We sell distribution gear to installers who fit homes and small shops with a generator or inverter behind the mains. They need a DIN rail automatic transfer switch that moves the load to the second source and back.

1. Switch both poles of a 220 V, 50/60 Hz supply at 63 A continuous. IEC 60947-6-1 class PC, rated 50 kA behind a 63 A gG fuse.
2. The two sources must never be joined, even if the electronics fail. Keep at least 6 mm of air across open contacts, not counting loose metal between them.
3. Prefer the mains. Leave a source under 170 V or over 265 V; accept one from 187 V, and transfer with only that to work from. If the mains dies and the other source is ready, the load is back within 50 ms.
4. It can be worked by hand with no power, at 30 N or less. A slow hand must not open the contacts slowly or leave them half way. Automatic transfers can be switched off.
5. Transfers are rare, a few a day at most. No hum or holding current between them.
6. Fits a 35 x 7.5 mm hat rail and the 46 mm window of standard covers (45 mm nose). At most 54 mm wide, 145 mm high with any rail release pulled out, 90 mm deep over the handle, and 360 g. Some customers use M3 screws instead of a rail.
7. Takes copper wire up to 25 mm², tightened from the front at 2 N m.
8. Indoor boxes up to 40 °C. IP20 from the front.
9. Shows which sources are live, whether the load is live and, without power, which source is selected.
10. 100,000 a year. It sells in the lower middle of the market, so cost matters a great deal, after safety.
11. We have moulding, press, machining, winding and assembly shops, and the usual suppliers of contact materials, castings, turned parts, springs, plating, heat treatment, electronics and fasteners.

**Design reasoning**

**What the brief fixes**

63 A sets the copper, 25 mm² wire sets the terminals, and 54 mm of width sets the layout. The switch rests for hours and then must move within milliseconds, so holding and moving are separate jobs. The hard load cases are a transfer from a 187 V source, a hand throw against shut contacts, and a fault current that tries to blow the contacts open.

**1. Stack the sources in depth**

A 25 mm² wire needs a cage about 12 mm wide. Four source terminals side by side, with five 1.7 mm walls, need 4 x 12 + 5 x 1.7 = 56.5 mm, which is too wide. I put source II behind and above source I, on a step in the case. Each pole is then one slice, 19.6 mm from the next, and the body is 52 mm wide. The price is that source I's wires pass in front of source II's screws, so source II is wired first.

**2. One blade per pole, between two bars**

Two separate contact sets would need an interlock that could break. Instead, one copper blade swings 15° each way between the bar of source I in front and that of source II behind. The fixed tips face each other 22 mm apart; the blade is 12.6 mm wide over its tips. It cannot touch both, and it breaks before it makes.

The least open gap is 8.7 mm, from blade to fixed tip. If the arc plates between them are taken off, 6.9 mm of air remains.

Bars are 2 mm copper, 8 mm wide at the terminal: 63 / 16 = 3.9 A/mm². Two 8 mm² braids join each blade to its load bar at the same density. Contact tips are silver tin oxide, brazed on.

**3. Hold with a spring, not with current**

A held coil with a return spring would hum and draw current all day. Each carrier instead has a compression spring on a rod, whose line crosses the shaft at mid stroke. At either end, 18 N acts 7.5 mm from the shaft, and the contact lies 19 mm from it: 18 x 7.5 / 19 = 7.1 N, less friction. The contacts are the stops. A little play between carrier and square shaft lets each pole close under its own spring as the tips wear.

**4. The hand winds a spring; the spring throws the blades**

A handle linked straight to the blades could ease them open and draw a long arc. So the handle winds a snap spring against a separate lever, which drives the shaft through a link and an arm.

- The two toggles hold 270 N mm. Through the linkage that asks about 34 N of the snap spring, which starts at 16 N and gains 9.9 N/mm at a 10 mm radius. Without friction it lets go after about 10° of handle; with friction I estimate 15 to 25°. The stop is at 28°.
- Link radii of 11 and 13.7 mm turn 24° of lever into 30° of blade.
- At the stop the spring lies aslant and gives about 69 N at 11.8 mm. A grip close to the nose, 24 mm from the pivot, would need 69 x 11.8 / 24 = 34 N, which is over the 30 N allowed. So the grip stands on a stem, centred 33 mm from the pivot: 69 x 11.8 / 33 = 25 N.

**5. Two coils on one plunger**

A geared motor would have to be uncoupled for the hand. Two coils facing each other on one laminated plunger need no clutch. A fork drives a crank pin 19.5 mm from the shaft through 10 mm, and the handle follows through the snap spring. The first pull must beat 270 / 18.8 = 14 N, plus friction.

Each throw is one half wave into 27 ohms: at 187 V, 187 x 1.41 / 27 = 9.8 A at most. The board fires the coil on a half wave of either sign, since both draw the plunger in; waiting for one sign could cost 10 ms more. Each half of the control board lives on its own source, so the good source does the work. The halves are linked only by optocouplers. Two limit switches tell them where the blades stand.

**6. Lead the arc away**

Each source has three steel plates per pole, whose legs flank the blade. A barrier parts the two chutes. Gas rises through the plates, passes beside the long bar and runs down a duct at the back to slots underneath. Walls keep it from leads and handle.

**7. Split the case where the wires enter**

A plain two-part case would need slides for the terminal openings. I put a seam through the middle of each pole, so that each opening is half in one moulding and half in the next. Cover, frame, partition and shell are flame-retardant PA6, all pulled across the width. Six brass tubular rivets close the stack; spigots round them lengthen the path from live metal.

The front cap, in flame-retardant PC, forms the 45 mm nose and snaps on. Two acetal sliders with sprung arms serve the back: the lower one latches the rail, and the same moulding on top is a screw lug.

**8. Terminals and signals**

The cage opens 8.8 x 7 mm. Its M5 screw bears on the bar and draws the cage forward. The screw head lies 2.7 mm below the face; a test finger enters the 6.6 mm hole by about 1.75 mm.

Three LEDs show the sources and the load. A green flag on the handle covers a red plate behind the window of the source in use. It follows the handle, so it is true only when the handle is released.

**Making 100,000 a year**

- Case layers, cap and sliders: injection moulding, with 0.5° draft on most walls of the layers and cap.
- Carriers, crank, arm, lever and link: moulded in glass-filled PBT, which is stiff and insulates the drive.
- Bars, blades, toggle rods and arc plates: blanked from strip, so each is flat and of one thickness.
- Cages: blanked, folded and tapped through a lapped roof, then carbonitrided and plated.
- Terminal screws: headed and rolled.
- Contact tips: pressed and sintered.
- Plunger and yokes: stamped laminations, interlocked in the die.
- Shaft: sawn from 4 mm square key steel.
- Bought: rivets, braid, LEDs, slide switch, limit switches and tape.

**Assembly, one side at a time**

1. On the bench, braze the tips, weld braids and sense leads, press blades on carriers, and build toggles, terminals and chutes.
2. Load the frame's line side: contacts, chute, handle with spring and lever, shaft with arm, link. Fit the cover.
3. Turn over. Load the neutral side, flag and sliders; thread the leads; fit the partition with its red plate.
4. Fit the solenoids and board, solder the leads, then press on the crank.
5. Fit the shell and set six rivets.
6. Snap on the cap, rivet the grip, and test transfer and insulation.

**Check against the brief**

The changes still needed in 1 to 3, 6 and 7 are not yet in the model that follows; they, the buyer's answer in 6 and the costing in 10 hold up its release.

1. 63 A: copper averages 3.9 A/mm² or less over each section; temperature rise, and making and breaking capacity for class PC, to be tested. 50 kA behind a 63 A gG fuse: **missed**. I estimate that 7 N holds the contacts shut only to about 4 kA peak, less than that fuse lets through. It needs steel on blades and bars that a fault current draws together, sized from the fuse's let-through, with the 6 mm of air kept.
2. Sources never joined by the contacts: met by shape. Nor through the control board: not shown; the gaps and insulation between its halves are to be worked out, then tested. Air: met, 6.9 mm. No arc between the sources: **missed**. An arc can burn for a 10 ms half cycle, longer if it restrikes, and the blades cross in 5 ms. From break to make they must outlast the longest arc, so take over 10 ms even when thrown by hand or at 265 V. What slows them is still to be worked out, and then goes to the type test.
3. Preference for the mains and voltage limits: to be tested with the control program, which is still to be written. Transfer at 187 V: **missed**; I expect no reserve with a hot coil and dry pivots. The coils need fewer ohms, worked out for the slower blades and for 60 Hz, where a half wave pulls for only 8.3 ms; the board then switches more current. 50 ms: to be tested; one missed cycle and up to half a cycle's wait take 20 + 10 = 30 ms at 50 Hz, which leaves 20 ms for the coil's pull to build up and for the slower flight, even at 187 V.
4. Hand force: to be tested; 25 N before friction leaves 5 N for friction. Snap action: to be tested over the range of friction. Automatic off: met, by the slide switch.
5. No holding current: met; only the electronics and LEDs draw a little. Life at a few transfers a day: to be tested.
6. Rail: met at 35 mm, in a recess 35.2 mm high; a rail may measure 35.3 mm, so the recess's play is still to be worked out for that. Window: **missed** under covers made for the usual 44 mm shoulders. The nose is 45 mm high, but the shoulders stand 55 mm in front of the rail, so it needs a deeper cover. Will the buyer take one? Lower shoulders mean a new terminal layout. Width 52 mm, height 132 mm with both sliders out, depth 88 mm: met. Mass: estimated at 320 g, to be weighed. M3 screws: met, through 3.5 mm holes, with both sliders pulled out and before the wires go in.
7. Wire size: met for solid and stranded wire, 8.8 x 7 mm; fine-stranded 25 mm² wire is to be tested. Torque: to be tested. Safe entry: **missed**. The cages have no shutter, so they must be opened before the wire goes in. A thin wire can slip behind a closed cage, stay loose and burn; each cage needs a thin shutter that moves with it and bends under the open cage, as the slider leaves no room for a stiff one behind source II's neutral. Its shape and material are still to be worked out.
8. IP20 from the front: met. Long bars that ran out through the wall would lie bare from above, so they end inside it, covered as on source I. 40 °C: to be tested.
9. Indication: met while the board's fuses are whole; a live source's lamp goes dark if its fuse blows.
10. Cost: not costed yet; that must be done before release. The riveted unit is replaced, not repaired.
11. Shops and suppliers: met; every process above is theirs.

design.py (build123d, millimetres) builds the pieces and their assembly, and ends with product, the parts list, where each made piece names the folder of its shop programs. Its other words: bodies: what moves as one, the first standing still; joins: how the copies of a body hold; joints: a tree, each at 0 in the pose drawn; holds_by: the pair that keeps a setting, or hand, or load; flexible: thin and springy; stops: copies that meet at the end of a range; loops: pins that close a linkage; couples: gears, screws, belts and cables; followers: pushed along until they touch; springs: their two ends; order: each copy with the way it comes from, and how far; show: about six seconds of the product at work; stands: false if it is held, hung or bolted down; mounted: what a wall, door or bench holds; set: formed after fitting; along: threaded on before the wire is fixed; window: a spring in windows of both bodies; slings: cloth or cord fast to two bodies; in_place: wound, tied or threaded where it sits; limbs: a latch, tab or flap that bends as part of its piece; yearly: how many are made in a year; spec: the ratings, loads, sizes and flows of such a product; tools: tool points with their payload; harnesses: wires and cables with their ends, holds and runs, cut to length. Part 1 of 2:

FILE: design.py
"""Two-pole DIN rail automatic transfer switch, 220 V, 63 A, standing on source I."""
from math import atan2, degrees, radians, sin, tan

from build123d import *


# Case layers and mechanism are drawn flat: sketch x is the depth from the back, sketch y the height
# above the middle of the nose, and z the level across the width.
MID = 52.8  # middle of the nose above the floor
DRAFT, WALL, RIB = 0.5, 1.7, 1.5
HALF = 26  # half the width
LINE, NEUTRAL = -17.6, 2  # middles of the poles, where the seams run
POLES = (LINE, NEUTRAL)
BACK_SEAM, WEB = 5.8, -9
PARTITION, DECK = 8.4, 10  # its two faces
INSIDE = HALF - WALL

# Side outline
BOTTOM, TOP, END, STEP = -45.8, 59.2, 47.8, 60.2
STEP_FACE, FACE, SHOULDER = 32.4, 58.4, 60
NOSE, NOSE_EDGE, CROWN, CAP_WALL = 22.5, 67.3, 71.7, 1.6  # DIN 43880 nose, 45 high
RAIL_FLOOR, RAIL_LOW, RAIL, RAIL_SLOT = 5.2, -18.7, 35.2, 1.3  # IEC 60715 hat rail, 35 x 7.5
RAIL_HIGH, HOOK, BACK_WALL = RAIL_LOW + RAIL, 14.4, 2
RIVETS = [(10.5, 43), (27.7, 41.3), (56.4, 32.8), (56.4, -32.8), (30, -43.2), (9, -40.8)]
RIVET_D, RIVET_SEAT, BOSS = 2.5, 1.3, 5.6
SPIGOT, SPIGOT_L = 4.2, 4  # gives 5.5 of creepage from live metal to the rivets
GATE = (46.5, -END - 1)  # on the ridge underneath
CATCH, TAB_X = SHOULDER - WALL - 0.15, 17  # the cap's barbs
PIPS = [(-22.5, 7.6), (-10.3, 7.6), (22, 7.6), (-10.3, -12.8), (22, -12.8)]

# Rail sliders, measured from the tail
SLIDER_L, SLIDER_W, SLIDER_T, SLIDER_PLATE, SLIDER_BACK = 36, 17.6, 4.7, 1.9, 0.3
SLIDER_OUT, SLIDER_TRAVEL, ARM_ROOT, GUIDE_W, GUIDE_T = 7, 6.5, 15.8, 21.2, 1.4
TAIL_GUIDE, NOSE_GUIDE, SLIDER_CATCH = (9, 14.4), (30.4, 32.7), 34
SLIDERS = [(BOTTOM - SLIDER_OUT, 1), (TOP + SLIDER_OUT, -1)]  # tail, and the way the nose points

# Terminals for 25 mm2: back of the bar, height of the screw, way to the mouth
BAR_W, BAR_T, BAR_TONGUE, BAR_TAB, BAR_END, LOAD_W, LOAD_END = 9.2, 2, 8, 6.4, 15.8, 12, 27
SCREW_D, SCREW_L, SCREW_HEAD, SCREW_HIGH, SCREW_PITCH, SCREW_HOLE = 5, 9.5, 8.5, 2.6, 0.8, 6.6
SCREW_NECK, SCREW_CROSS, SCREW_RECESS = 4, (2.3, 0.5), 2.2
BAR_DEPTH, POCKET, TAB_SKIN = 16.8, 5, 0.7
LIP = BAR_DEPTH - BAR_T - SCREW_L - SCREW_HIGH - 0.15  # wall over the live heads; a test finger enters the hole by 1.75
SOURCE_1, SOURCE_2, LOAD = (FACE - BAR_DEPTH, 41.1, 1), (STEP_FACE - BAR_DEPTH, 53.4, 1), (FACE - BAR_DEPTH, -41.1, -1)
TERMINALS = (SOURCE_1, SOURCE_2, LOAD)
CAGE_W, CAGE_L, CAGE_T, CAGE_R, CAGE_OPEN, CAGE_ROOF, CAGE_TRAVEL = 12, 8.6, 1.6, 1.2, 7, 2.4, 5.7
CAGE_LAP, CAGE_END = 0.05, 3.25  # between the two layers of the roof; where they end

# Contacts and toggle
AXIS = (SOURCE_1[0] + SOURCE_2[0] + BAR_T) / 2
BAR_GAP = SOURCE_1[0] - AXIS
SWING = 15  # each way from dead centre
SHAFT, SHAFT_R, SHAFT_L, HUB, HUB_L, COLLAR, PLATE, POST, SEAT = 4, 0.3, 46, 8, 9.3, 10.8, 1.8, 3, 4.2
BLADE_T, BLADE_EYE, TIP_L, TIP_T, CONTACT, EAR, EAR_ANGLE = 2.5, 7.6, 5, 1, 19, 12.5, -45
TOGGLE_R, TOGGLE_FOOT, ROD_T, ROD_W, ROD_EYE, ROD_HEAD = 15, 29, 1, 2.6, 3.2, (4, 1.6)
TRUNNION, TRUNNION_H, STUB = 7, 4, 2.5
SPRING_D, SPRING_WIRE, SPRING_COILS, SPRING_FREE = 5.5, 0.65, 8, 18.8
BRAID_W, BRAID_T = 4.6, 3.2

# Arc chutes and the walls that lead their gas away
CHUTE_V, CHUTE_H, CHUTE_L, CHUTE_W, CHEEK_T, BARRIER_FOOT = 26.5, 9, 20.8, 9, 1.2, 24.6
SPLITTER_FOOT, SPLITTER_TOP, SPLITTER_T, SPLITTER_TAB, NOTCH = 16.5, 29.5, 1, 4, 4.8
SPLITTER_PLACES = [way * u for way in (1, -1) for u in (3.3, 6, 8.7)]  # three for each source
BEHIND, BEFORE = (AXIS + way * (BAR_GAP + BAR_T + 0.05 + RIB / 2) for way in (-1, 1))  # these walls back the bars
DUCT_WALL = [(BEHIND, 30), (BEHIND, -26), (25.3, -37), (25.3, -48)]
FRONT_WALL = [(BEFORE, 35), (BEFORE, -2), (51.5, -9.5), (51.5, -21.5), (60, -28.3)]
ROOF, VENTS, LINK_WAY = 40.5, (13.6, 16.4, 19.2), (8.3, 16.4)

# Handle and front
PIVOT, THROW, DRUM_R, DRUM, DRUM_ANGLE, AXLE = 52, 12, 17.7, (-18.5, -9.3), 57, 5.6
OVERTRAVEL = 4  # from the handle's rest to its stop
LINK_R, LINK_T, LINK_LEVEL = 11, 1.5, -22.6
HANDLE_R = LINK_R * sin(radians(SWING)) / sin(radians(THROW))
SNAP_R, SNAP_X, SNAP_L, SNAP_D, SNAP_WIRE, SNAP_COILS, SNAP_FREE = 10, -18.4, 17.6, 6, 1, 8, 19.2
STEM, GRIP_L, GRIP_W, GRIP_FOOT, GRIP_TIP, GRIP_PIN, GRIP_RECESS = 3.6, 16, 8.6, 30.4, 36.2, 32.7, 2.2
GRIP_X = sum(DRUM) / 2
WINDOW_X, WINDOW_PITCH, FLAG_X, FLAG_T, FLAT = 0.8, 7.6, -7, 1.2, 2.2
RED_PEGS = [(PIVOT + 12.5, v) for v in (-3.5, 3.5)]
LAMP_X, LAMPS = 16.7, [(62.6, 16), (62.6, 8.9), (61.6, -14.8)]  # flanges: source I, source II, load
KNOB_X, KNOB_V, KNOB_TRAVEL = 11.8, -1.5, 4

# Solenoids
CORE_Y, CORE_X, CORE_W, CORE_T, DRIVE_R, CAM_R, CRANK_PIN = 18.4, 17.15, 8, 6, 19.5, 13, 3.6
YOKE_AT, YOKE_W, YOKE_WINDOW, YOKE_FRONT, YOKE_BACK, COIL_L, COIL_BUILD, BOBBIN_T = 10, 22.5, 16.2, 3.5, 4, 17.5, 2.4, 0.8
BOBBIN_L, BORE_PLAY, POLE_GAP, YOKE_PEG, FORK = COIL_L + 2 * BOBBIN_T, 0.4, 0.5, 1.8, 8.2
STACK_PLAY = 0.3  # a stack of laminations may be so much thicker than its sheets
FLANGE, WRAP_T, WRAP_FOLD = COIL_BUILD + 0.2, 0.2, 2.2
WINDOW_L = BOBBIN_L + 2 * WRAP_T + 0.2
YOKE_L = YOKE_FRONT + WINDOW_L + YOKE_BACK
YOKE_HOLES = [(u, v) for u in (-9.4, 9.4) for v in (YOKE_FRONT / 2, YOKE_L - YOKE_BACK / 2)]
YOKE_POSTS = [(CORE_Y + u, way * (YOKE_AT + v)) for u, v in YOKE_HOLES for way in (1, -1)]
STROKE = 2 * DRIVE_R * sin(radians(SWING))
CRANK_X = 20.4
TIGHT = 0.08  # of a plastic peg in its hole

# Control board and what is soldered to it
BOARD_X, BOARD_T, BOARD_HOLE = 12.1, 1.6, 2.2
BOARD_TOP = BOARD_X + BOARD_T
BOARD = [(31, -38.5), (35, -38.5), (35, -44.6), (53, -44.6), (53, -25.5), (56.5, -25.5), (56.5, -19.8), (65, -19.8), (65, 19.8),
         (56.5, 19.8), (56.5, 25.5), (53, 25.5), (53, 44.6), (31, 44.6), (31, 5), (34.5, 5), (34.5, -5), (31, -5)]
BOARD_PEGS = [(43, 38), (43, -38), (50.6, -14.6)]
LAMP_LEGS = [(-3, -1.27), (-5.5, 1.27)]  # cathode, anode: where each is bent, and its level
AUTO_Y, AUTO_PINS = 60, [(u, v) for u in (-3.3, 3.3) for v in (-4.7, 0, 4.7)]
LIMIT_HINGE, LIMIT_REST, LIMIT_PRESSED, LIMIT_PINS = (-5.4, 5.3), 18, 3.5, [(-5.08, -2.8), (0, -2.8)]  # the break pin is cropped
WIRE_PITCH = 5
WIRE_PADS = {"J1": ("source I", (51.1, 32.5), -90), "J2": ("source II", (38, 42.5), 180), "J3": ("load", (51.1, -25.5), -90),
             "J4": ("coil I", (32.8, 32.2), -90), "J5": ("coil II", (32.8, -32.2), 90)}  # line pad, and the way to the other
LEAD_WAYS = {"J1": (55.2, 27.8), "J2": (23.8, 45), "J3": (55.2, -27.8)}


def turned(u, v, angle):
    """A sketch point, turned about the origin."""
    return Vector(u, v).rotate(Axis.Z, angle)


# Where the moving pieces stand on source I
ROTOR = Pos(AXIS, 0) * Rot(Z=-SWING)
HANDLE = Pos(PIVOT, 0) * Rot(Z=-THROW)
LINK_FROM, LINK_TO = (ROTOR * Pos(0, LINK_R)).position, (HANDLE * Pos(0, HANDLE_R)).position
LINK = Pos(LINK_FROM) * Rot(Z=degrees(atan2((LINK_TO - LINK_FROM).Y, (LINK_TO - LINK_FROM).X)))
KNEE, FOOT = (ROTOR * Pos(0, -TOGGLE_R)).position, Vector(AXIS, -TOGGLE_FOOT)
STRUT = Rot(Z=degrees(atan2((FOOT - KNEE).X, (KNEE - FOOT).Y)))
SPRING_L = (KNEE - FOOT).length - ROD_EYE - TRUNNION_H / 2
ROD_NECK = (KNEE - FOOT).length + TRUNNION_H / 2 + 0.6  # the head stays clear of the trunnion as the tips wear
DRIVE_PIN = (ROTOR * Pos(-DRIVE_R, 0)).position
CAM_REACH = turned(9.5, CRANK_PIN / 2 + 0.15, LIMIT_PRESSED) + Vector(LIMIT_HINGE)
LIMITS = [Pos(Vector(AXIS, 0) + turned(CAM_R, 0, -way * SWING) - CAM_REACH * way) * Rot(Z=90 - 90 * way) for way in (1, -1)]
YOKES = [Pos(CORE_Y, way * YOKE_AT, CORE_X) * Rot(Z=90 - 90 * way) for way in (1, -1)]
TIP_SEAT = turned(BAR_GAP - 2 * TIP_T, CONTACT, SWING)  # middle of the blade's slanted edge


def box(u0, u1, v0, v1, mode=Mode.ADD):
    """Sketches a rectangle by its edges."""
    with Locations(((u0 + u1) / 2, (v0 + v1) / 2)):
        Rectangle(abs(u1 - u0), abs(v1 - v0), mode=mode)


def discs(points, d, mode=Mode.ADD):
    """Sketches a circle at each point."""
    with Locations(*points):
        Circle(d / 2, mode=mode)


def rounded(corners):
    """Sketches a polygon whose corners are (x, y) or (x, y, radius), anticlockwise."""
    with BuildSketch() as shape:
        Polygon(*[c[:2] for c in corners], align=None)
        for x, y, radius in [c for c in corners if len(c) == 3]:
            fillet(shape.vertices().sort_by_distance((x, y, 0))[0], radius)
    add(shape.sketch)


def mirrored(half):
    """A whole outline from its right half, which runs upward."""
    return half + [(-c[0], *c[1:]) for c in reversed(half) if c[0]]


def drafted(sketch, start, end, mode=Mode.ADD, draft=DRAFT):
    """Extrudes a sketch from one level to another, narrowing by the draft on the way."""
    root = Plane((0, 0, start), z_dir=(0, 0, end - start))
    prisms = [Solid.extrude(Pos(Z=start) * face, (0, 0, end - start)) for face in sketch.faces()]
    add([p.draft(p.faces().filter_by(lambda f: f.bounding_box().size.Z > 0.01), root, draft) if draft else p for p in prisms], mode=mode)


def posts(points, d, start, end, mode=Mode.ADD, draft=DRAFT, bore=0):
    """Round posts, rings or holes between two levels."""
    with BuildSketch() as section:
        discs(points, d)
        if bore:
            discs(points, bore, Mode.SUBTRACT)
    drafted(section.sketch, start, end, mode, draft)


def pegs(points, d, start, end, draft=DRAFT):
    """Round posts with a lead-in."""
    with BuildPart() as part:
        posts(points, d, start, end, draft=draft)
        chamfer(part.edges().group_by(Axis.Z)[-1 if end > start else 0], 0.3)
    add(part.part)


def pad(u0, u1, v0, v1, start, end, mode=Mode.ADD, draft=DRAFT):
    """A rectangular rib or slot between two levels."""
    with BuildSketch() as section:
        box(u0, u1, v0, v1)
    drafted(section.sketch, start, end, mode, draft)


def nose(inset, foot):
    """Sketches the section of the nose, less an inset."""
    half = NOSE - inset
    with BuildSketch() as section:
        with BuildLine():
            ThreePointArc((NOSE_EDGE - 0.65 * inset, -half), (CROWN - inset, 0), (NOSE_EDGE - 0.65 * inset, half))
            Polyline((NOSE_EDGE - 0.65 * inset, half), (foot, half), (foot, -half), (NOSE_EDGE - 0.65 * inset, -half))
        make_face()
        fillet(section.vertices().group_by(Axis.X)[-1], 1 - inset / 3)
    add(section.sketch)


def outline():
    front = [(44, END), (44.4, END + 1), (48.5, END + 1), (48.9, END), (FACE, END, 0.6), (FACE, 36), (SHOULDER, 32.5)]
    with BuildSketch() as side:
        rounded([(0, BOTTOM, 0.5), (20.7, BOTTOM), (25.3, -END), *[(c[0], -c[1], *c[2:]) for c in front], *reversed(front),
                 (STEP_FACE, END), (STEP_FACE, STEP, 0.8), (23, STEP), (21.7, STEP + 1.1), (17.4, STEP + 1.1), (15, TOP), (0, TOP, 0.5),
                 (0, HOOK), (2.4, HOOK), (RAIL_FLOOR - RAIL_SLOT - 0.1, RAIL_HIGH - 0.9), (RAIL_FLOOR - RAIL_SLOT, RAIL_HIGH),
                 (RAIL_FLOOR, RAIL_HIGH), (RAIL_FLOOR, RAIL_LOW), (0, RAIL_LOW - 2.4)])
        nose(CAP_WALL + 0.1, SHOULDER - 1)
    return side.sketch


def room(grow=0):
    """The inside of the case, open toward the cap."""
    front = [(FACE - LIP, END - WALL), (FACE - LIP, 33.6), (SHOULDER - WALL, 31.5), (SHOULDER - WALL, NOSE + 0.1), (CROWN + 2, NOSE + 0.1)]
    back = RAIL_FLOOR + WALL
    with BuildSketch() as inside:
        rounded([(BACK_WALL, BOTTOM + WALL), (21, BOTTOM + WALL), (25.6, WALL - END), *[(u, -v) for u, v in front], *reversed(front),
                 (STEP_FACE - LIP, END - WALL), (STEP_FACE - LIP, STEP - WALL), (20, STEP - WALL), (19, TOP - 1.3), (BACK_WALL, TOP - 1.3),
                 (BACK_WALL, RAIL_HIGH + WALL), (back, RAIL_HIGH + WALL), (back, RAIL_LOW - 1), (BACK_WALL, RAIL_LOW - 3.3)])
        if grow:
            offset(amount=grow, kind=Kind.INTERSECTION)
    return inside.sketch


def ahead(sketch, depth):
    """What lies in front of a depth."""
    with BuildSketch() as part:
        add(sketch)
        box(-5, depth, -70, 70, Mode.SUBTRACT)
    return part.sketch


def bosses(d):
    """The rivets' bosses; the lowest two run into the bottom wall."""
    with BuildSketch() as section:
        discs(RIVETS, d)
        for u, v in RIVETS[-2:]:
            box(u - d / 2, u + d / 2, v, v - d / 2 - 0.9)
    return section.sketch


def pole_ribs(floor, pole, within):
    """One side of a pole's chamber. Arc gas rises through the chutes, passes beside the long bar and leaves by a duct down the back;
    the roof keeps it from the leads, and the front wall from handle and flags."""
    way = 1 if floor > pole else -1
    with BuildSketch() as walls:
        for corners in (DUCT_WALL, FRONT_WALL):
            with BuildLine(mode=Mode.PRIVATE) as middle:
                FilletPolyline(*corners, radius=3)
            trace(middle.line, line_width=RIB)
        box(0, AXIS + 2.5, ROOF, ROOF + RIB)
        for bar, screw, out in TERMINALS:
            rear, inner = bar - CAGE_OPEN - CAGE_T - 0.2, screw - out * POCKET
            box(rear - RIB, bar + BAR_DEPTH, inner, inner - out * RIB)
            box(rear - RIB, rear, inner, screw + out * (POCKET + 1))
        for wall, face in ((BEHIND, AXIS - BAR_GAP), (BEFORE, AXIS + BAR_GAP)):  # the bars' ends stand on ledges
            box(wall, face, BAR_END - 0.1, BAR_END - 0.1 - RIB)
        box(LOAD[0] - 2, LOAD[0] + 1.2, 0.1 - LOAD_END, 0.1 - LOAD_END + RIB)
        discs(RIVETS, BOSS - 0.6, Mode.SUBTRACT)
        add(within, mode=Mode.INTERSECT)
    drafted(walls.sketch, floor, pole)
    with BuildSketch() as guides:
        for bar, screw, out in TERMINALS:
            for v in (screw - 3, screw + 3):  # they take the screwdriver's torque
                box(bar - CAGE_OPEN - 1, bar + SCREW_L + 2, v - 0.6, v + 0.6)
    drafted(guides.sketch, floor, pole + way * (CAGE_W / 2 + 0.15))
    with BuildSketch() as nest:
        box(BEHIND, BEFORE, CHUTE_V - CHUTE_H / 2, CHUTE_V - CHUTE_H / 2 - 1.2)
        with Locations((AXIS, CHUTE_V)):
            Rectangle(CHUTE_L + 2.4, CHUTE_H + 2.4)
            Rectangle(CHUTE_L + 0.2, CHUTE_H + 0.2, mode=Mode.SUBTRACT)
    drafted(nest.sketch, floor, pole + way * (BAR_W / 2 + 0.1))
    pad(AXIS - CHUTE_L / 2 - 0.5, AXIS + CHUTE_L / 2 + 0.5, CHUTE_V - 0.6, CHUTE_V + 0.6, floor, pole + way * (CHUTE_W / 2 + CHEEK_T + 0.1))
    posts([FOOT], STUB + 2.8, floor, pole + way * (TRUNNION / 2 + 0.2), bore=STUB + 0.15)


def pole_openings(pole, way):
    """Half of each terminal's openings, cut from the seam."""
    for bar, screw, out in TERMINALS:
        wall, rib = (screw + out * 4, screw + out * 9), screw - out * POCKET
        pad(bar - CAGE_OPEN - 0.2, bar, *wall, pole, pole + way * (CAGE_W / 2 - CAGE_T), Mode.SUBTRACT)  # wire mouth
        tab_end = out * ((END if bar > AXIS else TOP + 0.5) - TAB_SKIN)  # the wall covers the bars' ends
        pad(bar - 1, bar + BAR_T + 0.1, wall[0], tab_end, pole, pole + way * (BAR_TAB / 2 + 0.1), Mode.SUBTRACT)
        pad(bar - 0.1, bar + BAR_T + 0.1, rib + out, rib - out * (RIB + 1), pole, pole + way * (BAR_TONGUE / 2 + 0.1), Mode.SUBTRACT)
        with Locations(Location((bar + BAR_DEPTH, screw, pole), (0, 90, 0))):
            Cylinder(SCREW_HOLE / 2, 2 * LIP + 1, mode=Mode.SUBTRACT)
    bar, lead = SOURCE_2[0], LEAD_WAYS["J1"][1]
    pad(bar - 0.1, bar + BAR_T + 0.1, ROOF - 1, ROOF + RIB + 1, pole, pole + way * (BAR_W / 2 + 0.1), Mode.SUBTRACT)
    pad(BEFORE - 1, BEFORE + 1, lead - 2, lead + 2, pole, pole + way * 2, Mode.SUBTRACT)  # the bar shuts this way for its lead
    for u in VENTS:
        pad(u - 0.7, u + 0.7, BOTTOM - 2, BOTTOM + 3, pole, pole + way * 5, Mode.SUBTRACT)


def channel(way):
    """The wall of the slider channels on one side: two notches each, and grooves for the guides."""
    wall = [(8, 6), (9, 6), (9, 18.2), (10.7, 21.6), (10.7, 22.3), (9.35, 25.3), (10.85, 29.2), (9.4, 29.5), (9.4, 54), (8, 54)]
    groove = SLIDER_BACK + SLIDER_PLATE - 0.1
    with BuildPart(mode=Mode.PRIVATE) as cutter:
        for tail, up in SLIDERS:
            face = Plane((0, tail, 0), x_dir=(0, 0, way), z_dir=(-way * up, 0, 0))
            with BuildSketch(face):
                Polygon(*wall, align=None)
            extrude(amount=RAIL_FLOOR - 0.05, dir=(1, 0, 0))
            with BuildSketch(face.offset(-way * up * groove)):
                box(8, GUIDE_W / 2 + 0.2, 6, TAIL_GUIDE[1])
                box(8, GUIDE_W / 2 + 0.2, NOSE_GUIDE[0] - SLIDER_TRAVEL, SLIDER_L)
            extrude(amount=GUIDE_T + 0.3, dir=(1, 0, 0))
    return cutter.part


def tray_blank(seam, way):
    """The outside of cover or shell, with its air channel and two strip-length scales."""
    with BuildSketch() as relief:
        rounded([(14.8, -50), (46.8, -50), (46.8, -26.5), (FACE, -14.5), (FACE, 14.5), (46.8, 26.5), (46.8, 63), (14.8, 63),
                 (14.8, 32), (11.3, 20), (11.3, -20), (14.8, -32)])
        for first in (45.6, -33.3):
            for i in range(5):
                with Locations((50.7, first - 2.7 * i)):
                    Rectangle(2 if i else 4, 0.5)
    with BuildPart() as blank:
        drafted(outline(), seam, way * HALF)
        drafted(relief.sketch, way * HALF, way * (HALF - 0.3), Mode.SUBTRACT, 0)
        posts(RIVETS, 4.2, way * HALF, way * (HALF - RIVET_SEAT), Mode.SUBTRACT)
        if way < 0:  # step in the recess
            pad(RAIL_FLOOR - 1, RAIL_FLOOR + 0.25, RAIL_LOW + 0.2, HOOK, -20.9, -HALF, Mode.SUBTRACT, -DRAFT)
    return blank.part


def side_wall(seam, way):
    """What cover and shell share: a tray with rivet bosses."""
    add(tray_blank(seam, way))
    drafted(room(), seam, way * INSIDE, Mode.SUBTRACT)
    drafted(bosses(BOSS), seam, way * INSIDE, draft=-DRAFT)
    posts(RIVETS, RIVET_D + 0.2, way * (HALF - RIVET_SEAT), seam, Mode.SUBTRACT, -DRAFT)
    posts(RIVETS, SPIGOT + 0.15, seam, seam + way * (SPIGOT_L + 0.2), Mode.SUBTRACT)


def pips(low, high, seam, sunk=0):
    """Small pips on the floor of the rail recess."""
    for x, v in PIPS:
        if low < x < high:
            with Locations(Location((RAIL_FLOOR + sunk + abs(x - seam) * tan(radians(DRAFT)) + 0.35, v, x), (0, 90, 0))):
                Cylinder(0.7, 1)


def make_cover():
    with BuildPart() as cover:
        side_wall(LINE, -1)
        pole_ribs(-INSIDE, LINE, room(0.5))
        pole_openings(LINE, -1)
        pad(AXIS + BAR_GAP - 1, BEFORE + 1, *LINK_WAY, LINE, -INSIDE, Mode.SUBTRACT)
        for centre, journal in ((PIVOT, AXLE), (AXIS, HUB)):  # bearings of handle and arm
            posts([(centre, 0)], journal + 2.8, -INSIDE, LINK_LEVEL - 0.1, bore=journal + 0.15)
        pips(-HALF, LINE, LINE, 0.22)
    return cover.part


def make_frame():
    back = RAIL_FLOOR + WALL
    with BuildPart() as frame:
        drafted(outline(), WEB, LINE)
        drafted(ahead(outline(), RAIL_FLOOR), WEB, NEUTRAL)
        pad(RAIL_FLOOR, back, BOTTOM, TOP, WEB, BACK_SEAM)  # the back laps under the shell
        drafted(ahead(room(), back), WEB, LINE, Mode.SUBTRACT, -DRAFT)
        drafted(ahead(room(), back), WEB + WALL, NEUTRAL, Mode.SUBTRACT, -DRAFT)
        for low, high in ((BOTTOM + WALL + 0.2, RAIL_LOW - 4), (RAIL_HIGH + WALL + 0.2, TOP - WALL)):  # cores the back
            pad(BACK_WALL, RAIL_FLOOR + 0.2, low, high, LINE, WEB - 3, Mode.SUBTRACT)
        add(channel(-1), mode=Mode.SUBTRACT)
        drafted(bosses(BOSS + 0.3), NEUTRAL, BACK_SEAM, Mode.SUBTRACT, 0)
        for floor, pole, way in ((WEB, LINE, -1), (WEB + WALL, NEUTRAL, 1)):
            drafted(bosses(BOSS), floor, pole)
            pegs(RIVETS, SPIGOT, pole, pole + way * SPIGOT_L)
            pole_ribs(floor, pole, ahead(room(0.5), back - 0.5))
            pole_openings(pole, -way)
            posts(RIVETS, RIVET_D + 0.2, WEB, pole + way * SPIGOT_L, Mode.SUBTRACT, -DRAFT)
            posts([(AXIS, 0)], COLLAR, floor, pole - way * (BLADE_T / 2 + 0.2))  # the carrier's bearing
            posts([(AXIS, 0)], HUB, WEB, pole, Mode.SUBTRACT, -DRAFT)
            keeper = ROD_EYE + 0.5 - TOGGLE_R
            pad(AXIS - 5.5, AXIS + 3.3, keeper, keeper - RIB, floor, pole - way * (ROD_T / 2 + 0.3))  # keeps the rod on its post
        pad(BEFORE - 0.6, BEFORE + 0.6, LINK_WAY[0] + 0.2, LINK_WAY[1] - 0.2, LINE, LINK_LEVEL + 0.3)  # shuts the link's way
        with BuildSketch() as stops:  # for the handle's drum
            for way in (1, -1):
                with Locations(Pos(PIVOT, 0) * Rot(Z=way * (DRUM_ANGLE + THROW + OVERTRAVEL))):
                    box(DRUM_R - 2, DRUM_R + 0.2, 0, way * 5.5)
        drafted(stops.sketch, WEB, WEB - 4)
        posts([(PIVOT, 0)], AXLE + 0.15, WEB + WALL, WEB, Mode.SUBTRACT)
        posts(LEAD_WAYS.values(), 1.8, WEB + WALL, WEB, Mode.SUBTRACT)
        pips(LINE, 0, WEB)
    return frame.part


def make_partition():
    with BuildSketch() as plate:
        add(ahead(outline(), RAIL_FLOOR))
        add(room(-0.15), mode=Mode.INTERSECT)
        add(bosses(BOSS + 0.4), mode=Mode.SUBTRACT)
    with BuildSketch() as floors:  # of the slider channels
        add(plate.sketch)
        box(RAIL_FLOOR + WALL, CROWN, -70, 70, Mode.SUBTRACT)
    with BuildPart() as partition:
        drafted(plate.sketch, PARTITION, DECK)
        drafted(floors.sketch, PARTITION, BACK_SEAM + 0.05, draft=0)
        drafted(floors.sketch, DECK, GUIDE_W / 2 + 1, draft=0)
        pole_ribs(PARTITION, NEUTRAL, ahead(plate.sketch, RAIL_FLOOR + WALL + 0.1))
        pole_openings(NEUTRAL, 1)
        posts([(AXIS, 0)], COLLAR, PARTITION, NEUTRAL + BLADE_T / 2 + PLATE + 0.2)  # keeps the carrier in its bearing
        posts(YOKE_POSTS, 3.8, DECK, CORE_X - CORE_T / 2)
        pegs(YOKE_POSTS, YOKE_PEG + TIGHT, CORE_X - CORE_T / 2, CORE_X, draft=0)
        posts(BOARD_PEGS, 4.2, DECK, BOARD_X)
        pegs(BOARD_PEGS, BOARD_HOLE - 0.25, BOARD_X, BOARD_TOP - 0.1, draft=0)
        posts([(AXIS, 0)], HUB + 0.15, DECK, NEUTRAL, Mode.SUBTRACT, -DRAFT)
        posts(RED_PEGS, 2, PARTITION, DECK, Mode.SUBTRACT, 0)
        posts(LEAD_WAYS.values(), 2.8, PARTITION, DECK, Mode.SUBTRACT, 0)
    return partition.part


def make_shell():
    with BuildPart() as shell:
        side_wall(NEUTRAL, 1)
        pad(-1, RAIL_FLOOR - 0.05, -70, 70, 8.5, NEUTRAL, Mode.SUBTRACT, -DRAFT)
        with BuildSketch() as lap:
            box(-1, RAIL_FLOOR + WALL + 0.1, -70, 70)
            add(bosses(BOSS + 0.15), mode=Mode.SUBTRACT)
        drafted(lap.sketch, BACK_SEAM + 0.05, NEUTRAL, Mode.SUBTRACT, -DRAFT)
        for tail, up in SLIDERS:  # stops for the sliders' guides
            for stop in (TAIL_GUIDE[1] - 0.1, NOSE_GUIDE[0] - SLIDER_TRAVEL - RIB):
                pad(BACK_WALL - 0.5, RAIL_FLOOR - 0.3, tail + up * stop, tail + up * (stop + RIB + 0.1), INSIDE, 8.6)
        add(channel(1), mode=Mode.SUBTRACT)
        pole_openings(NEUTRAL, 1)
        with BuildSketch() as pillars:  # hold the yokes down; two run into the back wall
            discs(YOKE_POSTS, 3.2)
            for u, v in YOKE_POSTS[:2]:
                box(RAIL_FLOOR + 1, u, v - 1.6, v + 1.6)
        drafted(pillars.sketch, INSIDE, CORE_X + CORE_T / 2 + STACK_PLAY)
        ribs, yoke = (CORE_Y - 2, CORE_Y + 2.5), YOKE_AT + YOKE_L + 0.05
        with BuildSketch() as buttresses:  # take the plunger's blow
            for way, wall in ((1, SOURCE_2[1] - POCKET), (-1, BOTTOM + 1.2)):
                box(ribs[0] - 1.5, ribs[1] + 1.5, way * yoke, way * (yoke + RIB))
                for u in ribs:
                    box(u - RIB / 2, u + RIB / 2, way * yoke, wall)
        drafted(buttresses.sketch, INSIDE, CORE_X - CORE_T / 2)
        with BuildSketch() as backing:  # these ribs and the board's pillars back the partition behind the terminals
            for u in ribs:
                box(u - 0.9, u + 0.9, SOURCE_2[1] - POCKET - RIB, TOP - 0.8)
            for u, way in [(LOAD[0] + u, way) for u in (-3, 2, 7) for way in (1, -1)]:
                box(u - RIB / 2, u + RIB / 2, way * (END - WALL - 1.3), way * (END - 1))
        drafted(backing.sketch, INSIDE, DECK)
        posts(BOARD_PEGS, 4.2, INSIDE, BOARD_TOP)  # hold the board down
        posts([(AXIS, 0)], COLLAR, INSIDE, CRANK_X + 2.2, bore=HUB + 0.15)  # crank bearing
        pips(0, HALF, NEUTRAL)
    return shell.part


def cap_blank():
    """The outside of the cap: it is drawn facing +x, with its ends drafted."""
    with BuildPart(mode=Mode.PRIVATE) as blank:
        with BuildSketch():
            nose(0, SHOULDER - 3.4)
        extrude(amount=HALF, both=True)
        draft(blank.faces().filter_by(Axis.Z) + blank.faces().filter_by(Axis.Y), Plane.YZ.offset(CATCH), DRAFT)
    return blank.part


def make_cap():
    with BuildPart() as cap:
        add(cap_blank())
        with BuildSketch(Plane.YZ.offset(CROWN + 1)):
            box(-14.8, 14.8, -22.5, 5.2)
        panel = extrude(amount=-5, mode=Mode.PRIVATE)
        add(panel & Pos(X=0.3) * cap_blank())  # raised field round handle and flags
        with BuildPart(mode=Mode.SUBTRACT) as hollow:
            with BuildSketch():
                nose(CAP_WALL, SHOULDER - 4)
            extrude(amount=HALF + 1, both=True)
            draft(hollow.faces().filter_by(Axis.Y), Plane.YZ.offset(NOSE_EDGE - 2), DRAFT)
        with BuildSketch(Plane.YZ.offset(SHOULDER)):  # leaves four tabs
            Rectangle(2 * NOSE + 2, 2 * HALF + 2)
            with Locations((0, -TAB_X), (0, TAB_X)):
                Rectangle(2 * NOSE + 2, 8, mode=Mode.SUBTRACT)
        extrude(amount=-5, mode=Mode.SUBTRACT)
        with BuildSketch(Plane.XY.offset(-TAB_X), Plane.XY.offset(TAB_X)):  # barbs
            Polygon((CATCH - 1.65, NOSE - 0.3), (CATCH, NOSE - 0.3), (CATCH, NOSE + 0.6), (CATCH - 0.5, NOSE + 0.6), align=None)
            mirror(about=Plane.XZ)
        extrude(amount=4, both=True)
        with BuildSketch(Plane.YZ.offset(CROWN + 1)):
            discs([(v, LAMP_X) for _, v in LAMPS], 5.3)
            with Locations((-WINDOW_PITCH / 2, WINDOW_X), (WINDOW_PITCH / 2, WINDOW_X)):
                SlotOverall(5.4, 2.4, rotation=90)
            with Locations((KNOB_V, KNOB_X)):
                Rectangle(KNOB_TRAVEL + 4, 3.7)
            box(-11, 11, DRUM[0] - 0.25, DRUM[1] + 0.25)
        extrude(amount=-7, mode=Mode.SUBTRACT)
    return cap.part


def make_slider():
    """The arms are drawn free: they stand 0.2 into the ramps, and so push the slider home."""
    edge = SLIDER_W / 2
    with BuildPart() as slider:
        with BuildSketch() as plate:
            rounded(mirrored([(edge, 0, 0.8), (edge, 24.4, 2), (11.25, 29.35, 0.5), (6.9, 27.7), (5.95, ARM_ROOT), (5.15, ARM_ROOT),
                              (5.2, 28.9, 0.4), (9.25, 29.8), (9.25, SLIDER_L)]))
            discs([(0, 3.8)], 3.5, Mode.SUBTRACT)
            with Locations((0, 23.3)):
                SlotOverall(8.8, 4, rotation=90, mode=Mode.SUBTRACT)
        extrude(amount=SLIDER_PLATE)
        chamfer(slider.edges().filter_by(Axis.X).group_by(Axis.Y)[-1].sort_by(Axis.Z)[0], SLIDER_PLATE - 0.05)  # lead-in for the rail
        with BuildSketch() as ribs:
            box(-edge, edge, 0, TAIL_GUIDE[1])
            box(-9.25, 9.25, NOSE_GUIDE[0], SLIDER_CATCH)
            box(-5, 5, 12, 31)
            box(1.4 - edge, edge - 1.4, 1.2, TAIL_GUIDE[1] - 1.4, Mode.SUBTRACT)
            box(-3.6, 3.6, TAIL_GUIDE[1], NOSE_GUIDE[0], Mode.SUBTRACT)
            box(-7.8, 7.8, NOSE_GUIDE[0] + 1.2, SLIDER_CATCH - 1, Mode.SUBTRACT)
            add(plate.sketch, mode=Mode.INTERSECT)
        drafted(ribs.sketch, SLIDER_PLATE, SLIDER_T, draft=0)
        pad(-9.25, 9.25, SLIDER_CATCH, SLIDER_L, SLIDER_PLATE, RAIL_FLOOR - RAIL_SLOT - SLIDER_BACK, draft=0)  # catch behind the rail's lip
        for way in (1, -1):
            for low, high in (TAIL_GUIDE, NOSE_GUIDE):
                pad(way * (edge - 0.5), way * GUIDE_W / 2, low, high, SLIDER_PLATE, SLIDER_PLATE + GUIDE_T, draft=0)
    return slider.part


def bar_outline(width, foot, screw, shoulder, end):
    """A terminal bar: its tongue passes a rib and the cage, and its tab lies in the wall."""
    rib = screw - POCKET - RIB - 0.1
    return mirrored([(width / 2, foot, 1), (width / 2, rib), (BAR_TONGUE / 2, rib), (BAR_TONGUE / 2, shoulder), (BAR_TAB / 2, shoulder), (BAR_TAB / 2, end, 0.5)])


SHORT_BAR, LOAD_BAR = (bar_outline(*body, SOURCE_1[1], END - WALL - 0.1, END - TAB_SKIN - 0.1) for body in ((BAR_W, BAR_END), (LOAD_W, LOAD_END)))
LONG_BAR = bar_outline(BAR_W, BAR_END, SOURCE_2[1], TOP - 1.4, TOP + 0.4 - TAB_SKIN)
TIP_EDGE = [TIP_SEAT + turned(0, v, SWING) for v in (-TIP_L / 2 - 0.3, TIP_L / 2 + 0.3)]
EAR_END = [turned(EAR, v, EAR_ANGLE) for v in (-3.2, 3.2)]
BLADE = [(3.1, -BLADE_EYE, 2), *[(p.X, p.Y, 1.5) for p in EAR_END], (BLADE_EYE, -3.1, 2), (BLADE_EYE, 3.1, 4),
         *[(p.X, p.Y) for p in TIP_EDGE], *[(-p.X, p.Y) for p in reversed(TIP_EDGE)],
         (-BLADE_EYE, 3.1, 4), (-BLADE_EYE, -3.1, 4), (-3.1, -BLADE_EYE, 4)]
BLADE_HOLES = [(0, 0, HUB + 0.1), (0, LINK_R, POST - TIGHT)]
ROD = mirrored([(ROD_HEAD[0] / 2, -ROD_NECK - ROD_HEAD[1], 0.8), (ROD_HEAD[0] / 2, -ROD_NECK), (ROD_W / 2, -ROD_NECK), (ROD_W / 2, -ROD_EYE),
                (ROD_EYE, -ROD_EYE, 0.5), (ROD_EYE, ROD_EYE, 3)])
EYE_HOLES = [(0, 0, STUB + 0.15)]
LINK_L = (LINK_TO - LINK_FROM).length
TAB = (CHUTE_V - SPLITTER_TAB / 2, CHUTE_V + SPLITTER_TAB / 2)
BARB = [(0, 0.2), (0.5, 0), (CHEEK_T, 0.2)]  # edge of a tab, which bites into the cheek
SPLITTER = mirrored([(0, CHUTE_V, 0.6), (NOTCH / 2, BARRIER_FOOT - 0.5), (NOTCH / 2, SPLITTER_FOOT, 0.5), (CHUTE_W / 2, SPLITTER_FOOT, 0.5),
                     *[(CHUTE_W / 2 + u, TAB[0] + v) for u, v in BARB], *[(CHUTE_W / 2 + u, TAB[1] - v) for u, v in reversed(BARB)],
                     (CHUTE_W / 2, SPLITTER_TOP, 0.5)])  # its legs flank the blade and draw the arc up
CROSS = [tuple(turned(u, v, angle))[:2] for angle in range(0, 360, 90)
         for u, v in ((SCREW_CROSS[0], -SCREW_CROSS[1]), SCREW_CROSS, (SCREW_CROSS[1] + 0.6, SCREW_CROSS[1]), (SCREW_CROSS[1], SCREW_CROSS[1] + 0.6))]


def stamping(corners, thickness, holes=()):
    with BuildPart() as piece:
        with BuildSketch():
            rounded(corners)
            for x, y, d in holes:
                discs([(x, y)], d, Mode.SUBTRACT)
        extrude(amount=thickness)
    return piece.part


def make_short_bar():
    return stamping(SHORT_BAR, BAR_T)


def make_long_bar():
    return stamping(LONG_BAR, BAR_T)


def make_load_bar():
    return stamping(LOAD_BAR, BAR_T)


def make_blade():
    return stamping(BLADE, BLADE_T, BLADE_HOLES)


def make_toggle_rod():
    return stamping(ROD, ROD_T, EYE_HOLES)


def make_link():
    with BuildPart() as link:
        with BuildSketch():
            with Locations((LINK_L / 2, 0)):
                SlotCenterToCenter(LINK_L, POST + 3)
            discs([(0, 0), (LINK_L, 0)], POST + 0.15, Mode.SUBTRACT)
        extrude(amount=LINK_T)
    return link.part


def make_splitter():
    return stamping(SPLITTER, SPLITTER_T)


def make_cheek():
    """Each of a pair carries a barrier; the two lie side by side, and part the chute of source I from that of source II."""
    with BuildPart() as cheek:
        with BuildSketch():
            RectangleRounded(CHUTE_L, CHUTE_H, 0.8)
            with Locations(*[(u, 0) for u in SPLITTER_PLACES]):
                Rectangle(SPLITTER_T + 0.15, SPLITTER_TAB - 0.2, mode=Mode.SUBTRACT)
        extrude(amount=CHEEK_T)
        pad(0.1, 1.2, BARRIER_FOOT - CHUTE_V, CHUTE_H / 2 - 0.1, 0, 0.1 - CHUTE_W)
    return cheek.part


def contact_tip(width):
    with BuildPart() as tip:
        with BuildSketch():
            RectangleRounded(width, TIP_L, 0.4)
        extrude(amount=TIP_T)
        chamfer(tip.edges().group_by(Axis.Z)[-1], 0.2)
    return tip.part


def make_fixed_tip():
    return contact_tip(TIP_L)


def make_moving_tip():
    return contact_tip(BLADE_T)


def make_cage():
    """A folded tube round the bar, whose back is at z = 0; both layers of its roof are tapped."""
    side, floor, upper = (CAGE_W - CAGE_T) / 2, -CAGE_OPEN - CAGE_T / 2, CAGE_ROOF + 1.5 * CAGE_T + CAGE_LAP
    with BuildPart() as cage:
        with BuildSketch(Plane.XZ):
            with BuildLine():
                FilletPolyline((CAGE_END, CAGE_ROOF + CAGE_T / 2), (-side, CAGE_ROOF + CAGE_T / 2), (-side, floor), (side, floor), (side, upper),
                               (-CAGE_END, upper), radius=CAGE_R + CAGE_T / 2)
            trace(line_width=CAGE_T)
        extrude(amount=CAGE_L / 2, both=True)
        with Locations((0, 0, upper)):
            Cylinder(SCREW_D / 2, 4 * CAGE_T, mode=Mode.SUBTRACT)
    return cage.part


def make_terminal_screw():
    """Its head is low, so that it lies out of a finger's reach."""
    with BuildPart() as screw:
        with BuildSketch(Plane.XZ):
            rounded([(0, -SCREW_L), (SCREW_NECK / 2, -SCREW_L), (SCREW_D / 2, 0.5 - SCREW_L), (SCREW_D / 2, -SCREW_PITCH), (SCREW_NECK / 2, -SCREW_PITCH),
                     (SCREW_NECK / 2, 0), (SCREW_HEAD / 2, 0), (SCREW_HEAD / 2, SCREW_HIGH, 0.8), (0, SCREW_HIGH)])
        revolve(axis=Axis.Z)
        with BuildSketch(Plane.XY.offset(SCREW_HIGH)):  # the recess has straight walls
            Polygon(*CROSS, align=None)
        extrude(amount=-SCREW_RECESS, mode=Mode.SUBTRACT)
    return screw.part


def make_braid():
    """One on each face of the blade's ear; it is bowed here, and nearly straight on source II."""
    start, bend = [(ROTOR * Pos(turned(r, 0, EAR_ANGLE))).position for r in (EAR - 5, EAR + 2.2)]
    bar = LOAD[0] + BAR_T + BRAID_T / 2
    with BuildPart() as braid:
        with BuildSketch():
            with BuildLine():
                FilletPolyline(start, bend, (bar + 3, -15.5), (bar, 1.5 - LOAD_END), (bar, -7 - LOAD_END), radius=6)
            trace(line_width=BRAID_T)
        extrude(amount=BRAID_W / 2, both=True)
    return braid.part


def square_hole(start, end, ribbed=False):
    """For the shaft: with 0.1 of play, or with eight crush ribs that stand 0.2 tight."""
    with BuildSketch() as hole:
        Rectangle(SHAFT + 0.1, SHAFT + 0.1)
        if ribbed:
            discs([turned(SHAFT / 2 + 0.4, v, angle) for v in (-1, 1) for angle in range(0, 360, 90)], 1, Mode.SUBTRACT)
    drafted(hole.sketch, start, end, Mode.SUBTRACT, -DRAFT)


def make_carrier():
    face, back = -BLADE_T / 2, -BLADE_T / 2 - PLATE
    with BuildPart() as carrier:
        with BuildSketch() as plate:
            Circle(COLLAR / 2)
            rounded(mirrored([(SEAT / 2 + 0.1, -TOGGLE_R - SEAT / 2 - 0.1, 2), (3.6, 0), (3, LINK_R + 3, 2.8)]))
        drafted(plate.sketch, face, back)
        pegs([(0, 0)], HUB, face, HUB_L)
        pegs([(0, LINK_R)], POST, face, BLADE_T / 2, draft=0)
        posts([(0, -TOGGLE_R)], SEAT, face, -ROD_T / 2 - 0.1)
        pegs([(0, -TOGGLE_R)], STUB, face, 2)
        for end in (HUB_L, back):  # play on the shaft lets each pole close by itself
            square_hole(face, end)
    return carrier.part


def make_arm():
    """The link turns the shaft by it, so that both poles break together."""
    face, back = LINK_LEVEL + 0.1, LINE - BLADE_T / 2 - PLATE - 0.2
    with BuildPart() as arm:
        with BuildSketch() as plate:
            Circle(COLLAR / 2)
            rounded(mirrored([(4.5, 0), (2.9, LINK_R + 3, 2.5)]))
        drafted(plate.sketch, face, back)
        pegs([(0, 0)], HUB, face, 0.2 - INSIDE)
        pegs([(0, LINK_R)], POST, face, 0.1 - INSIDE)
        for end in (back, 0.2 - INSIDE):
            square_hole(face, end, ribbed=True)
    return arm.part


def make_trunnion():
    """Spring seat that rocks in the case. The rod's head passes the keyway, and a quarter turn makes rod and spring captive."""
    with BuildPart() as trunnion:
        Cylinder(STUB / 2, 12.4, rotation=(90, 0, 0))
        chamfer(trunnion.edges().filter_by(GeomType.CIRCLE), 0.4)
        with BuildSketch():
            RectangleRounded(TRUNNION, TRUNNION, 1)
        extrude(amount=TRUNNION_H / 2, both=True)
        Cylinder(ROD_W / 2 + 0.2, TRUNNION_H, mode=Mode.SUBTRACT)
        Box(ROD_T + 0.25, ROD_HEAD[0] + 0.25, TRUNNION_H, mode=Mode.SUBTRACT)
    return trunnion.part


def coil_spring(outer, wire, length):
    """The room that the coils take as fitted."""
    with BuildPart() as spring:
        posts([(0, 0)], outer, 0, length, draft=0, bore=outer - 2 * wire)
    return spring.part


def make_toggle_spring():
    return coil_spring(SPRING_D, SPRING_WIRE, SPRING_L)


def make_snap_spring():
    return coil_spring(SNAP_D, SNAP_WIRE, SNAP_L)


def make_shaft():
    with BuildPart() as shaft:
        with BuildSketch():
            RectangleRounded(SHAFT, SHAFT, SHAFT_R)
        extrude(amount=SHAFT_L)
    return shaft.part


def make_crank():
    with BuildPart() as crank:
        with BuildSketch() as plate:
            rounded([(-DRIVE_R - 2.8, -2.4, 2), (0, -5.8, 10), (CAM_R + 2.8, -2.4, 2), (CAM_R + 2.8, 2.4, 2), (0, 5.8, 10), (-DRIVE_R - 2.8, 2.4, 2)])
        drafted(plate.sketch, CRANK_X, CRANK_X + 2)
        posts([(0, 0)], HUB, CRANK_X, DECK + 0.2)
        posts([(0, 0)], HUB, CRANK_X, INSIDE - 0.2)
        posts([(-DRIVE_R, 0), (CAM_R, 0)], CRANK_PIN, CRANK_X, BOARD_TOP + 0.8)
        for end in (DECK + 0.2, INSIDE - 0.2):
            square_hole(CRANK_X, end, ribbed=True)
    return crank.part


def sector(radius, thickness, half_angle):
    """Sketches part of a ring about the origin, centred on +x."""
    with BuildSketch() as arc:
        Circle(radius)
        if thickness < radius:
            Circle(radius - thickness, mode=Mode.SUBTRACT)
        Polygon((0, 0), turned(60, 0, -half_angle), turned(60, 0, half_angle), align=None, mode=Mode.INTERSECT)
    add(arc.sketch)


def snap_window(grow):
    """The window in which the snap spring lies, half in the handle and half in the lever; with its walls, if grown."""
    with BuildSketch() as window:
        box(SNAP_R - SNAP_D / 2 - 0.1 - grow, DRUM_R, -SNAP_L / 2 - grow, SNAP_L / 2 + grow)
        Circle(DRUM_R - 1.8 + grow, mode=Mode.INTERSECT)
    return window.sketch


def make_handle():
    floor = SNAP_X + SNAP_D / 2 + 0.1
    with BuildPart() as handle:
        with BuildSketch() as web:
            sector(DRUM_R - 0.5, DRUM_R, DRUM_ANGLE - 2)
            Circle(4.4)
            Polygon((-2.4, -3.6), *[turned(DRUM_R - 0.5, 0, way * (DRUM_ANGLE - 2)) for way in (-1, 1)], (-2.4, 3.6), align=None)
        drafted(web.sketch, DRUM[0], DRUM[0] + PLATE, draft=0)
        with BuildSketch() as drum:
            sector(DRUM_R, 1.6, DRUM_ANGLE)
            box(DRUM_R - 1, GRIP_PIN + 1.8, -STEM / 2, STEM / 2)
            fillet(drum.vertices().group_by(Axis.X)[-1], 1.5)
            box(2, DRUM_R - 1, -0.9, 0.9)  # spoke under the stem
        drafted(drum.sketch, *DRUM, draft=0.75)
        drafted(snap_window(RIB), DRUM[0], floor + 1.2)
        drafted(snap_window(0.03), DRUM[0], floor, Mode.SUBTRACT)
        posts([(GRIP_PIN, 0)], 2.1, *DRUM, Mode.SUBTRACT, -0.6)
        pegs([(0, 0)], AXLE + 0.1, DRUM[0], FLAG_X + 3.5)
        pegs([(0, 0)], AXLE, DRUM[0], 0.2 - INSIDE)
        for end in (FLAG_X + 3.5, 0.2 - INSIDE):
            posts([(0, 0)], 2.2, DRUM[0], end, Mode.SUBTRACT, -DRAFT)
        pad(-AXLE, -FLAT, -AXLE, AXLE, FLAG_X, FLAG_X + 3.5, Mode.SUBTRACT, 0)  # flat for the flag
    return handle.part


def make_lever():
    """Turns freely on the handle's axle. The handle winds the snap spring against it while the toggles keep the contacts shut;
    near the end of the handle's way the spring overcomes them, and throws the blades right across."""
    face, back = DRUM[0] - 0.2, LINK_LEVEL + 0.1
    with BuildPart() as lever:
        with BuildSketch() as body:
            add(snap_window(RIB))
            rounded([(-4.3, -4.3, 4), (7, -4.3), (7, SNAP_L / 2 + RIB), (3, HANDLE_R + 3, 2.5), (-3, HANDLE_R + 3, 2.5)])
        drafted(body.sketch, back, face)
        floor = SNAP_X - SNAP_D / 2 - 0.1
        drafted(snap_window(0.08), face, floor, Mode.SUBTRACT)
        posts([(1, 7.7)], 6.2, face, floor, Mode.SUBTRACT)
        posts([(0, 0)], AXLE + 0.15, face, back, Mode.SUBTRACT)
        pegs([(0, HANDLE_R)], POST, back, 0.1 - INSIDE)
    return lever.part


def grip_pocket():
    with BuildPart(mode=Mode.PRIVATE) as pocket:
        with BuildSketch(Plane.YZ.offset(GRIP_PIN + 1.9)):
            Rectangle(STEM + 0.15, DRUM[1] - DRUM[0] + 0.15)
        extrude(amount=-30)
        draft(pocket.faces().filter_by(Axis.X, reverse=True), Plane.YZ.offset(GRIP_PIN + 1.9), DRAFT)
    return pocket.part

def make_grip():
    with BuildPart() as grip:
        with BuildSketch() as section:
            with BuildLine():
                flank = ThreePointArc((GRIP_FOOT, GRIP_W / 2), (GRIP_FOOT + 3.7, 3.3), (GRIP_TIP, 0.9))
                Polyline((GRIP_FOOT, 0), flank @ 0)
                Line(flank @ 1, (GRIP_TIP, 0))
                mirror(about=Plane.XZ)
            make_face()
            discs([(p.X, way * p.Y) for p in flank.positions([0.2, 0.38, 0.56, 0.74, 0.92]) for way in (1, -1)], 0.7, Mode.SUBTRACT)
        for way in (1, -1):
            drafted(section.sketch, 0, way * GRIP_L / 2)
            posts([(GRIP_PIN, 0)], 3.6, way * GRIP_L / 2, way * (GRIP_L / 2 - GRIP_RECESS), Mode.SUBTRACT)
        posts([(GRIP_PIN, 0)], 2.15, -GRIP_L / 2, GRIP_L / 2, Mode.SUBTRACT, 0)
        add(grip_pocket(), mode=Mode.SUBTRACT)
    return grip.part


def make_flag():
    with BuildPart() as flag:
        with BuildSketch() as arm:
            Circle(4.2)
            box(0, DRUM_R - 0.5, -2, 2)
        drafted(arm.sketch, FLAG_X, FLAG_X + PLATE, draft=0)
        posts([(0, 0)], 8.4, FLAG_X, FLAG_X + 3, draft=0)
        with BuildSketch() as vane:
            sector(DRUM_R + 0.1, FLAG_T, 10)
        drafted(vane.sketch, FLAG_X, PARTITION - 0.3)  # the partition keeps the flag on its stub
        with BuildSketch() as bore:
            Circle(AXLE / 2 - 0.13)
            box(-AXLE, -FLAT, -AXLE, AXLE, Mode.SUBTRACT)
        drafted(bore.sketch, FLAG_X, FLAG_X + 3, Mode.SUBTRACT, 0)
    return flag.part


def make_red_plate():
    radius = DRUM_R - FLAG_T - 0.3
    with BuildPart() as plate:
        with BuildSketch() as foot:
            sector(radius, 5.2, 30)
        drafted(foot.sketch, PARTITION, PARTITION - RIB, draft=0)
        with BuildSketch() as vane:
            sector(radius, FLAG_T, 30)
        drafted(vane.sketch, PARTITION - RIB, WEB + WALL + 0.2)  # the web keeps the pegs in their holes
        pad(0, DRUM_R, -6.8, 6.8, WINDOW_X - 4.5, WEB, Mode.SUBTRACT, -DRAFT)  # way for the flag's arm
        pegs([(u - PIVOT, v) for u, v in RED_PEGS], 2 + TIGHT, PARTITION, DECK, draft=0)
    return plate.part


def make_plunger():
    with BuildPart() as plunger:
        with BuildSketch():
            RectangleRounded(CORE_W, 2 * (YOKE_AT + YOKE_FRONT + WINDOW_L - POLE_GAP) - STROKE, 0.5)
            pin = AXIS - DRIVE_R - CORE_Y
            box(pin - 1.5, 0, -FORK / 2, FORK / 2)  # fork for the crank's pin
            with Locations((pin - 1, 0)):
                SlotCenterToCenter(4, CRANK_PIN + 0.2, mode=Mode.SUBTRACT)
        extrude(amount=CORE_T / 2, both=True)
    return plunger.part


def coil_section(build):
    """Sketches the section of the bobbin's tube, grown by a build."""
    tube = BORE_PLAY + 2 * (BOBBIN_T + build)
    RectangleRounded(CORE_W + tube, CORE_T + STACK_PLAY + tube, BOBBIN_T + build)


def make_yoke():
    with BuildPart() as yoke:
        with BuildSketch():
            with Locations((0, YOKE_L / 2)):
                RectangleRounded(YOKE_W, YOKE_L, 1)
            box(-YOKE_WINDOW / 2, YOKE_WINDOW / 2, YOKE_FRONT, YOKE_FRONT + WINDOW_L, Mode.SUBTRACT)
            Rectangle(CORE_W + 2 * BORE_PLAY, 3 * YOKE_FRONT, mode=Mode.SUBTRACT)
            discs(YOKE_HOLES, YOKE_PEG, Mode.SUBTRACT)
        extrude(amount=CORE_T / 2, both=True)
    return yoke.part


def bobbin_bore(way):
    u, v = (CORE_W + BORE_PLAY) / 2 - 0.07, (CORE_T + STACK_PLAY + BORE_PLAY) / 2 - 0.07
    with BuildPart() as bore:
        pad(-u, u, -v, v, 0, way * 2 * WINDOW_L, draft=-DRAFT)
    return bore.part


def make_bobbin():
    with BuildPart() as bobbin:
        with BuildSketch():
            coil_section(0)
        extrude(amount=BOBBIN_L / 2, both=True)
        with BuildSketch(Plane.XY.offset(COIL_L / 2), Plane.XY.offset(-BOBBIN_L / 2)):
            coil_section(FLANGE)
        extrude(amount=BOBBIN_T)
        add([bobbin_bore(1), bobbin_bore(-1)], mode=Mode.SUBTRACT)
    return bobbin.part


def make_coil():
    with BuildPart() as coil:
        with BuildSketch():
            coil_section(COIL_BUILD)
            with BuildSketch(mode=Mode.SUBTRACT):
                coil_section(0)
        extrude(amount=COIL_L / 2, both=True)
    return coil.part


def make_coil_wrap():
    """Tape over winding and splices, folded down over both flanges: each coil is on its own source, and they share the plunger."""
    with BuildPart() as wrap:
        for build, length, mode in ((FLANGE + WRAP_T, BOBBIN_L + 2 * WRAP_T, Mode.ADD), (FLANGE, BOBBIN_L, Mode.SUBTRACT),
                                    (FLANGE - WRAP_FOLD, WINDOW_L, Mode.SUBTRACT)):
            with BuildSketch():
                coil_section(build)
            extrude(amount=length / 2, both=True, mode=mode)
    return wrap.part


LAMP_PADS = [[(y + u, v) for u, _ in LAMP_LEGS] for y, v in LAMPS]
AUTO_PADS = [(AUTO_Y + u, KNOB_V + v) for u, v in AUTO_PINS]
LIMIT_PADS = [[tuple((place * Pos(*pin)).position)[:2] for pin in LIMIT_PINS] for place in LIMITS]
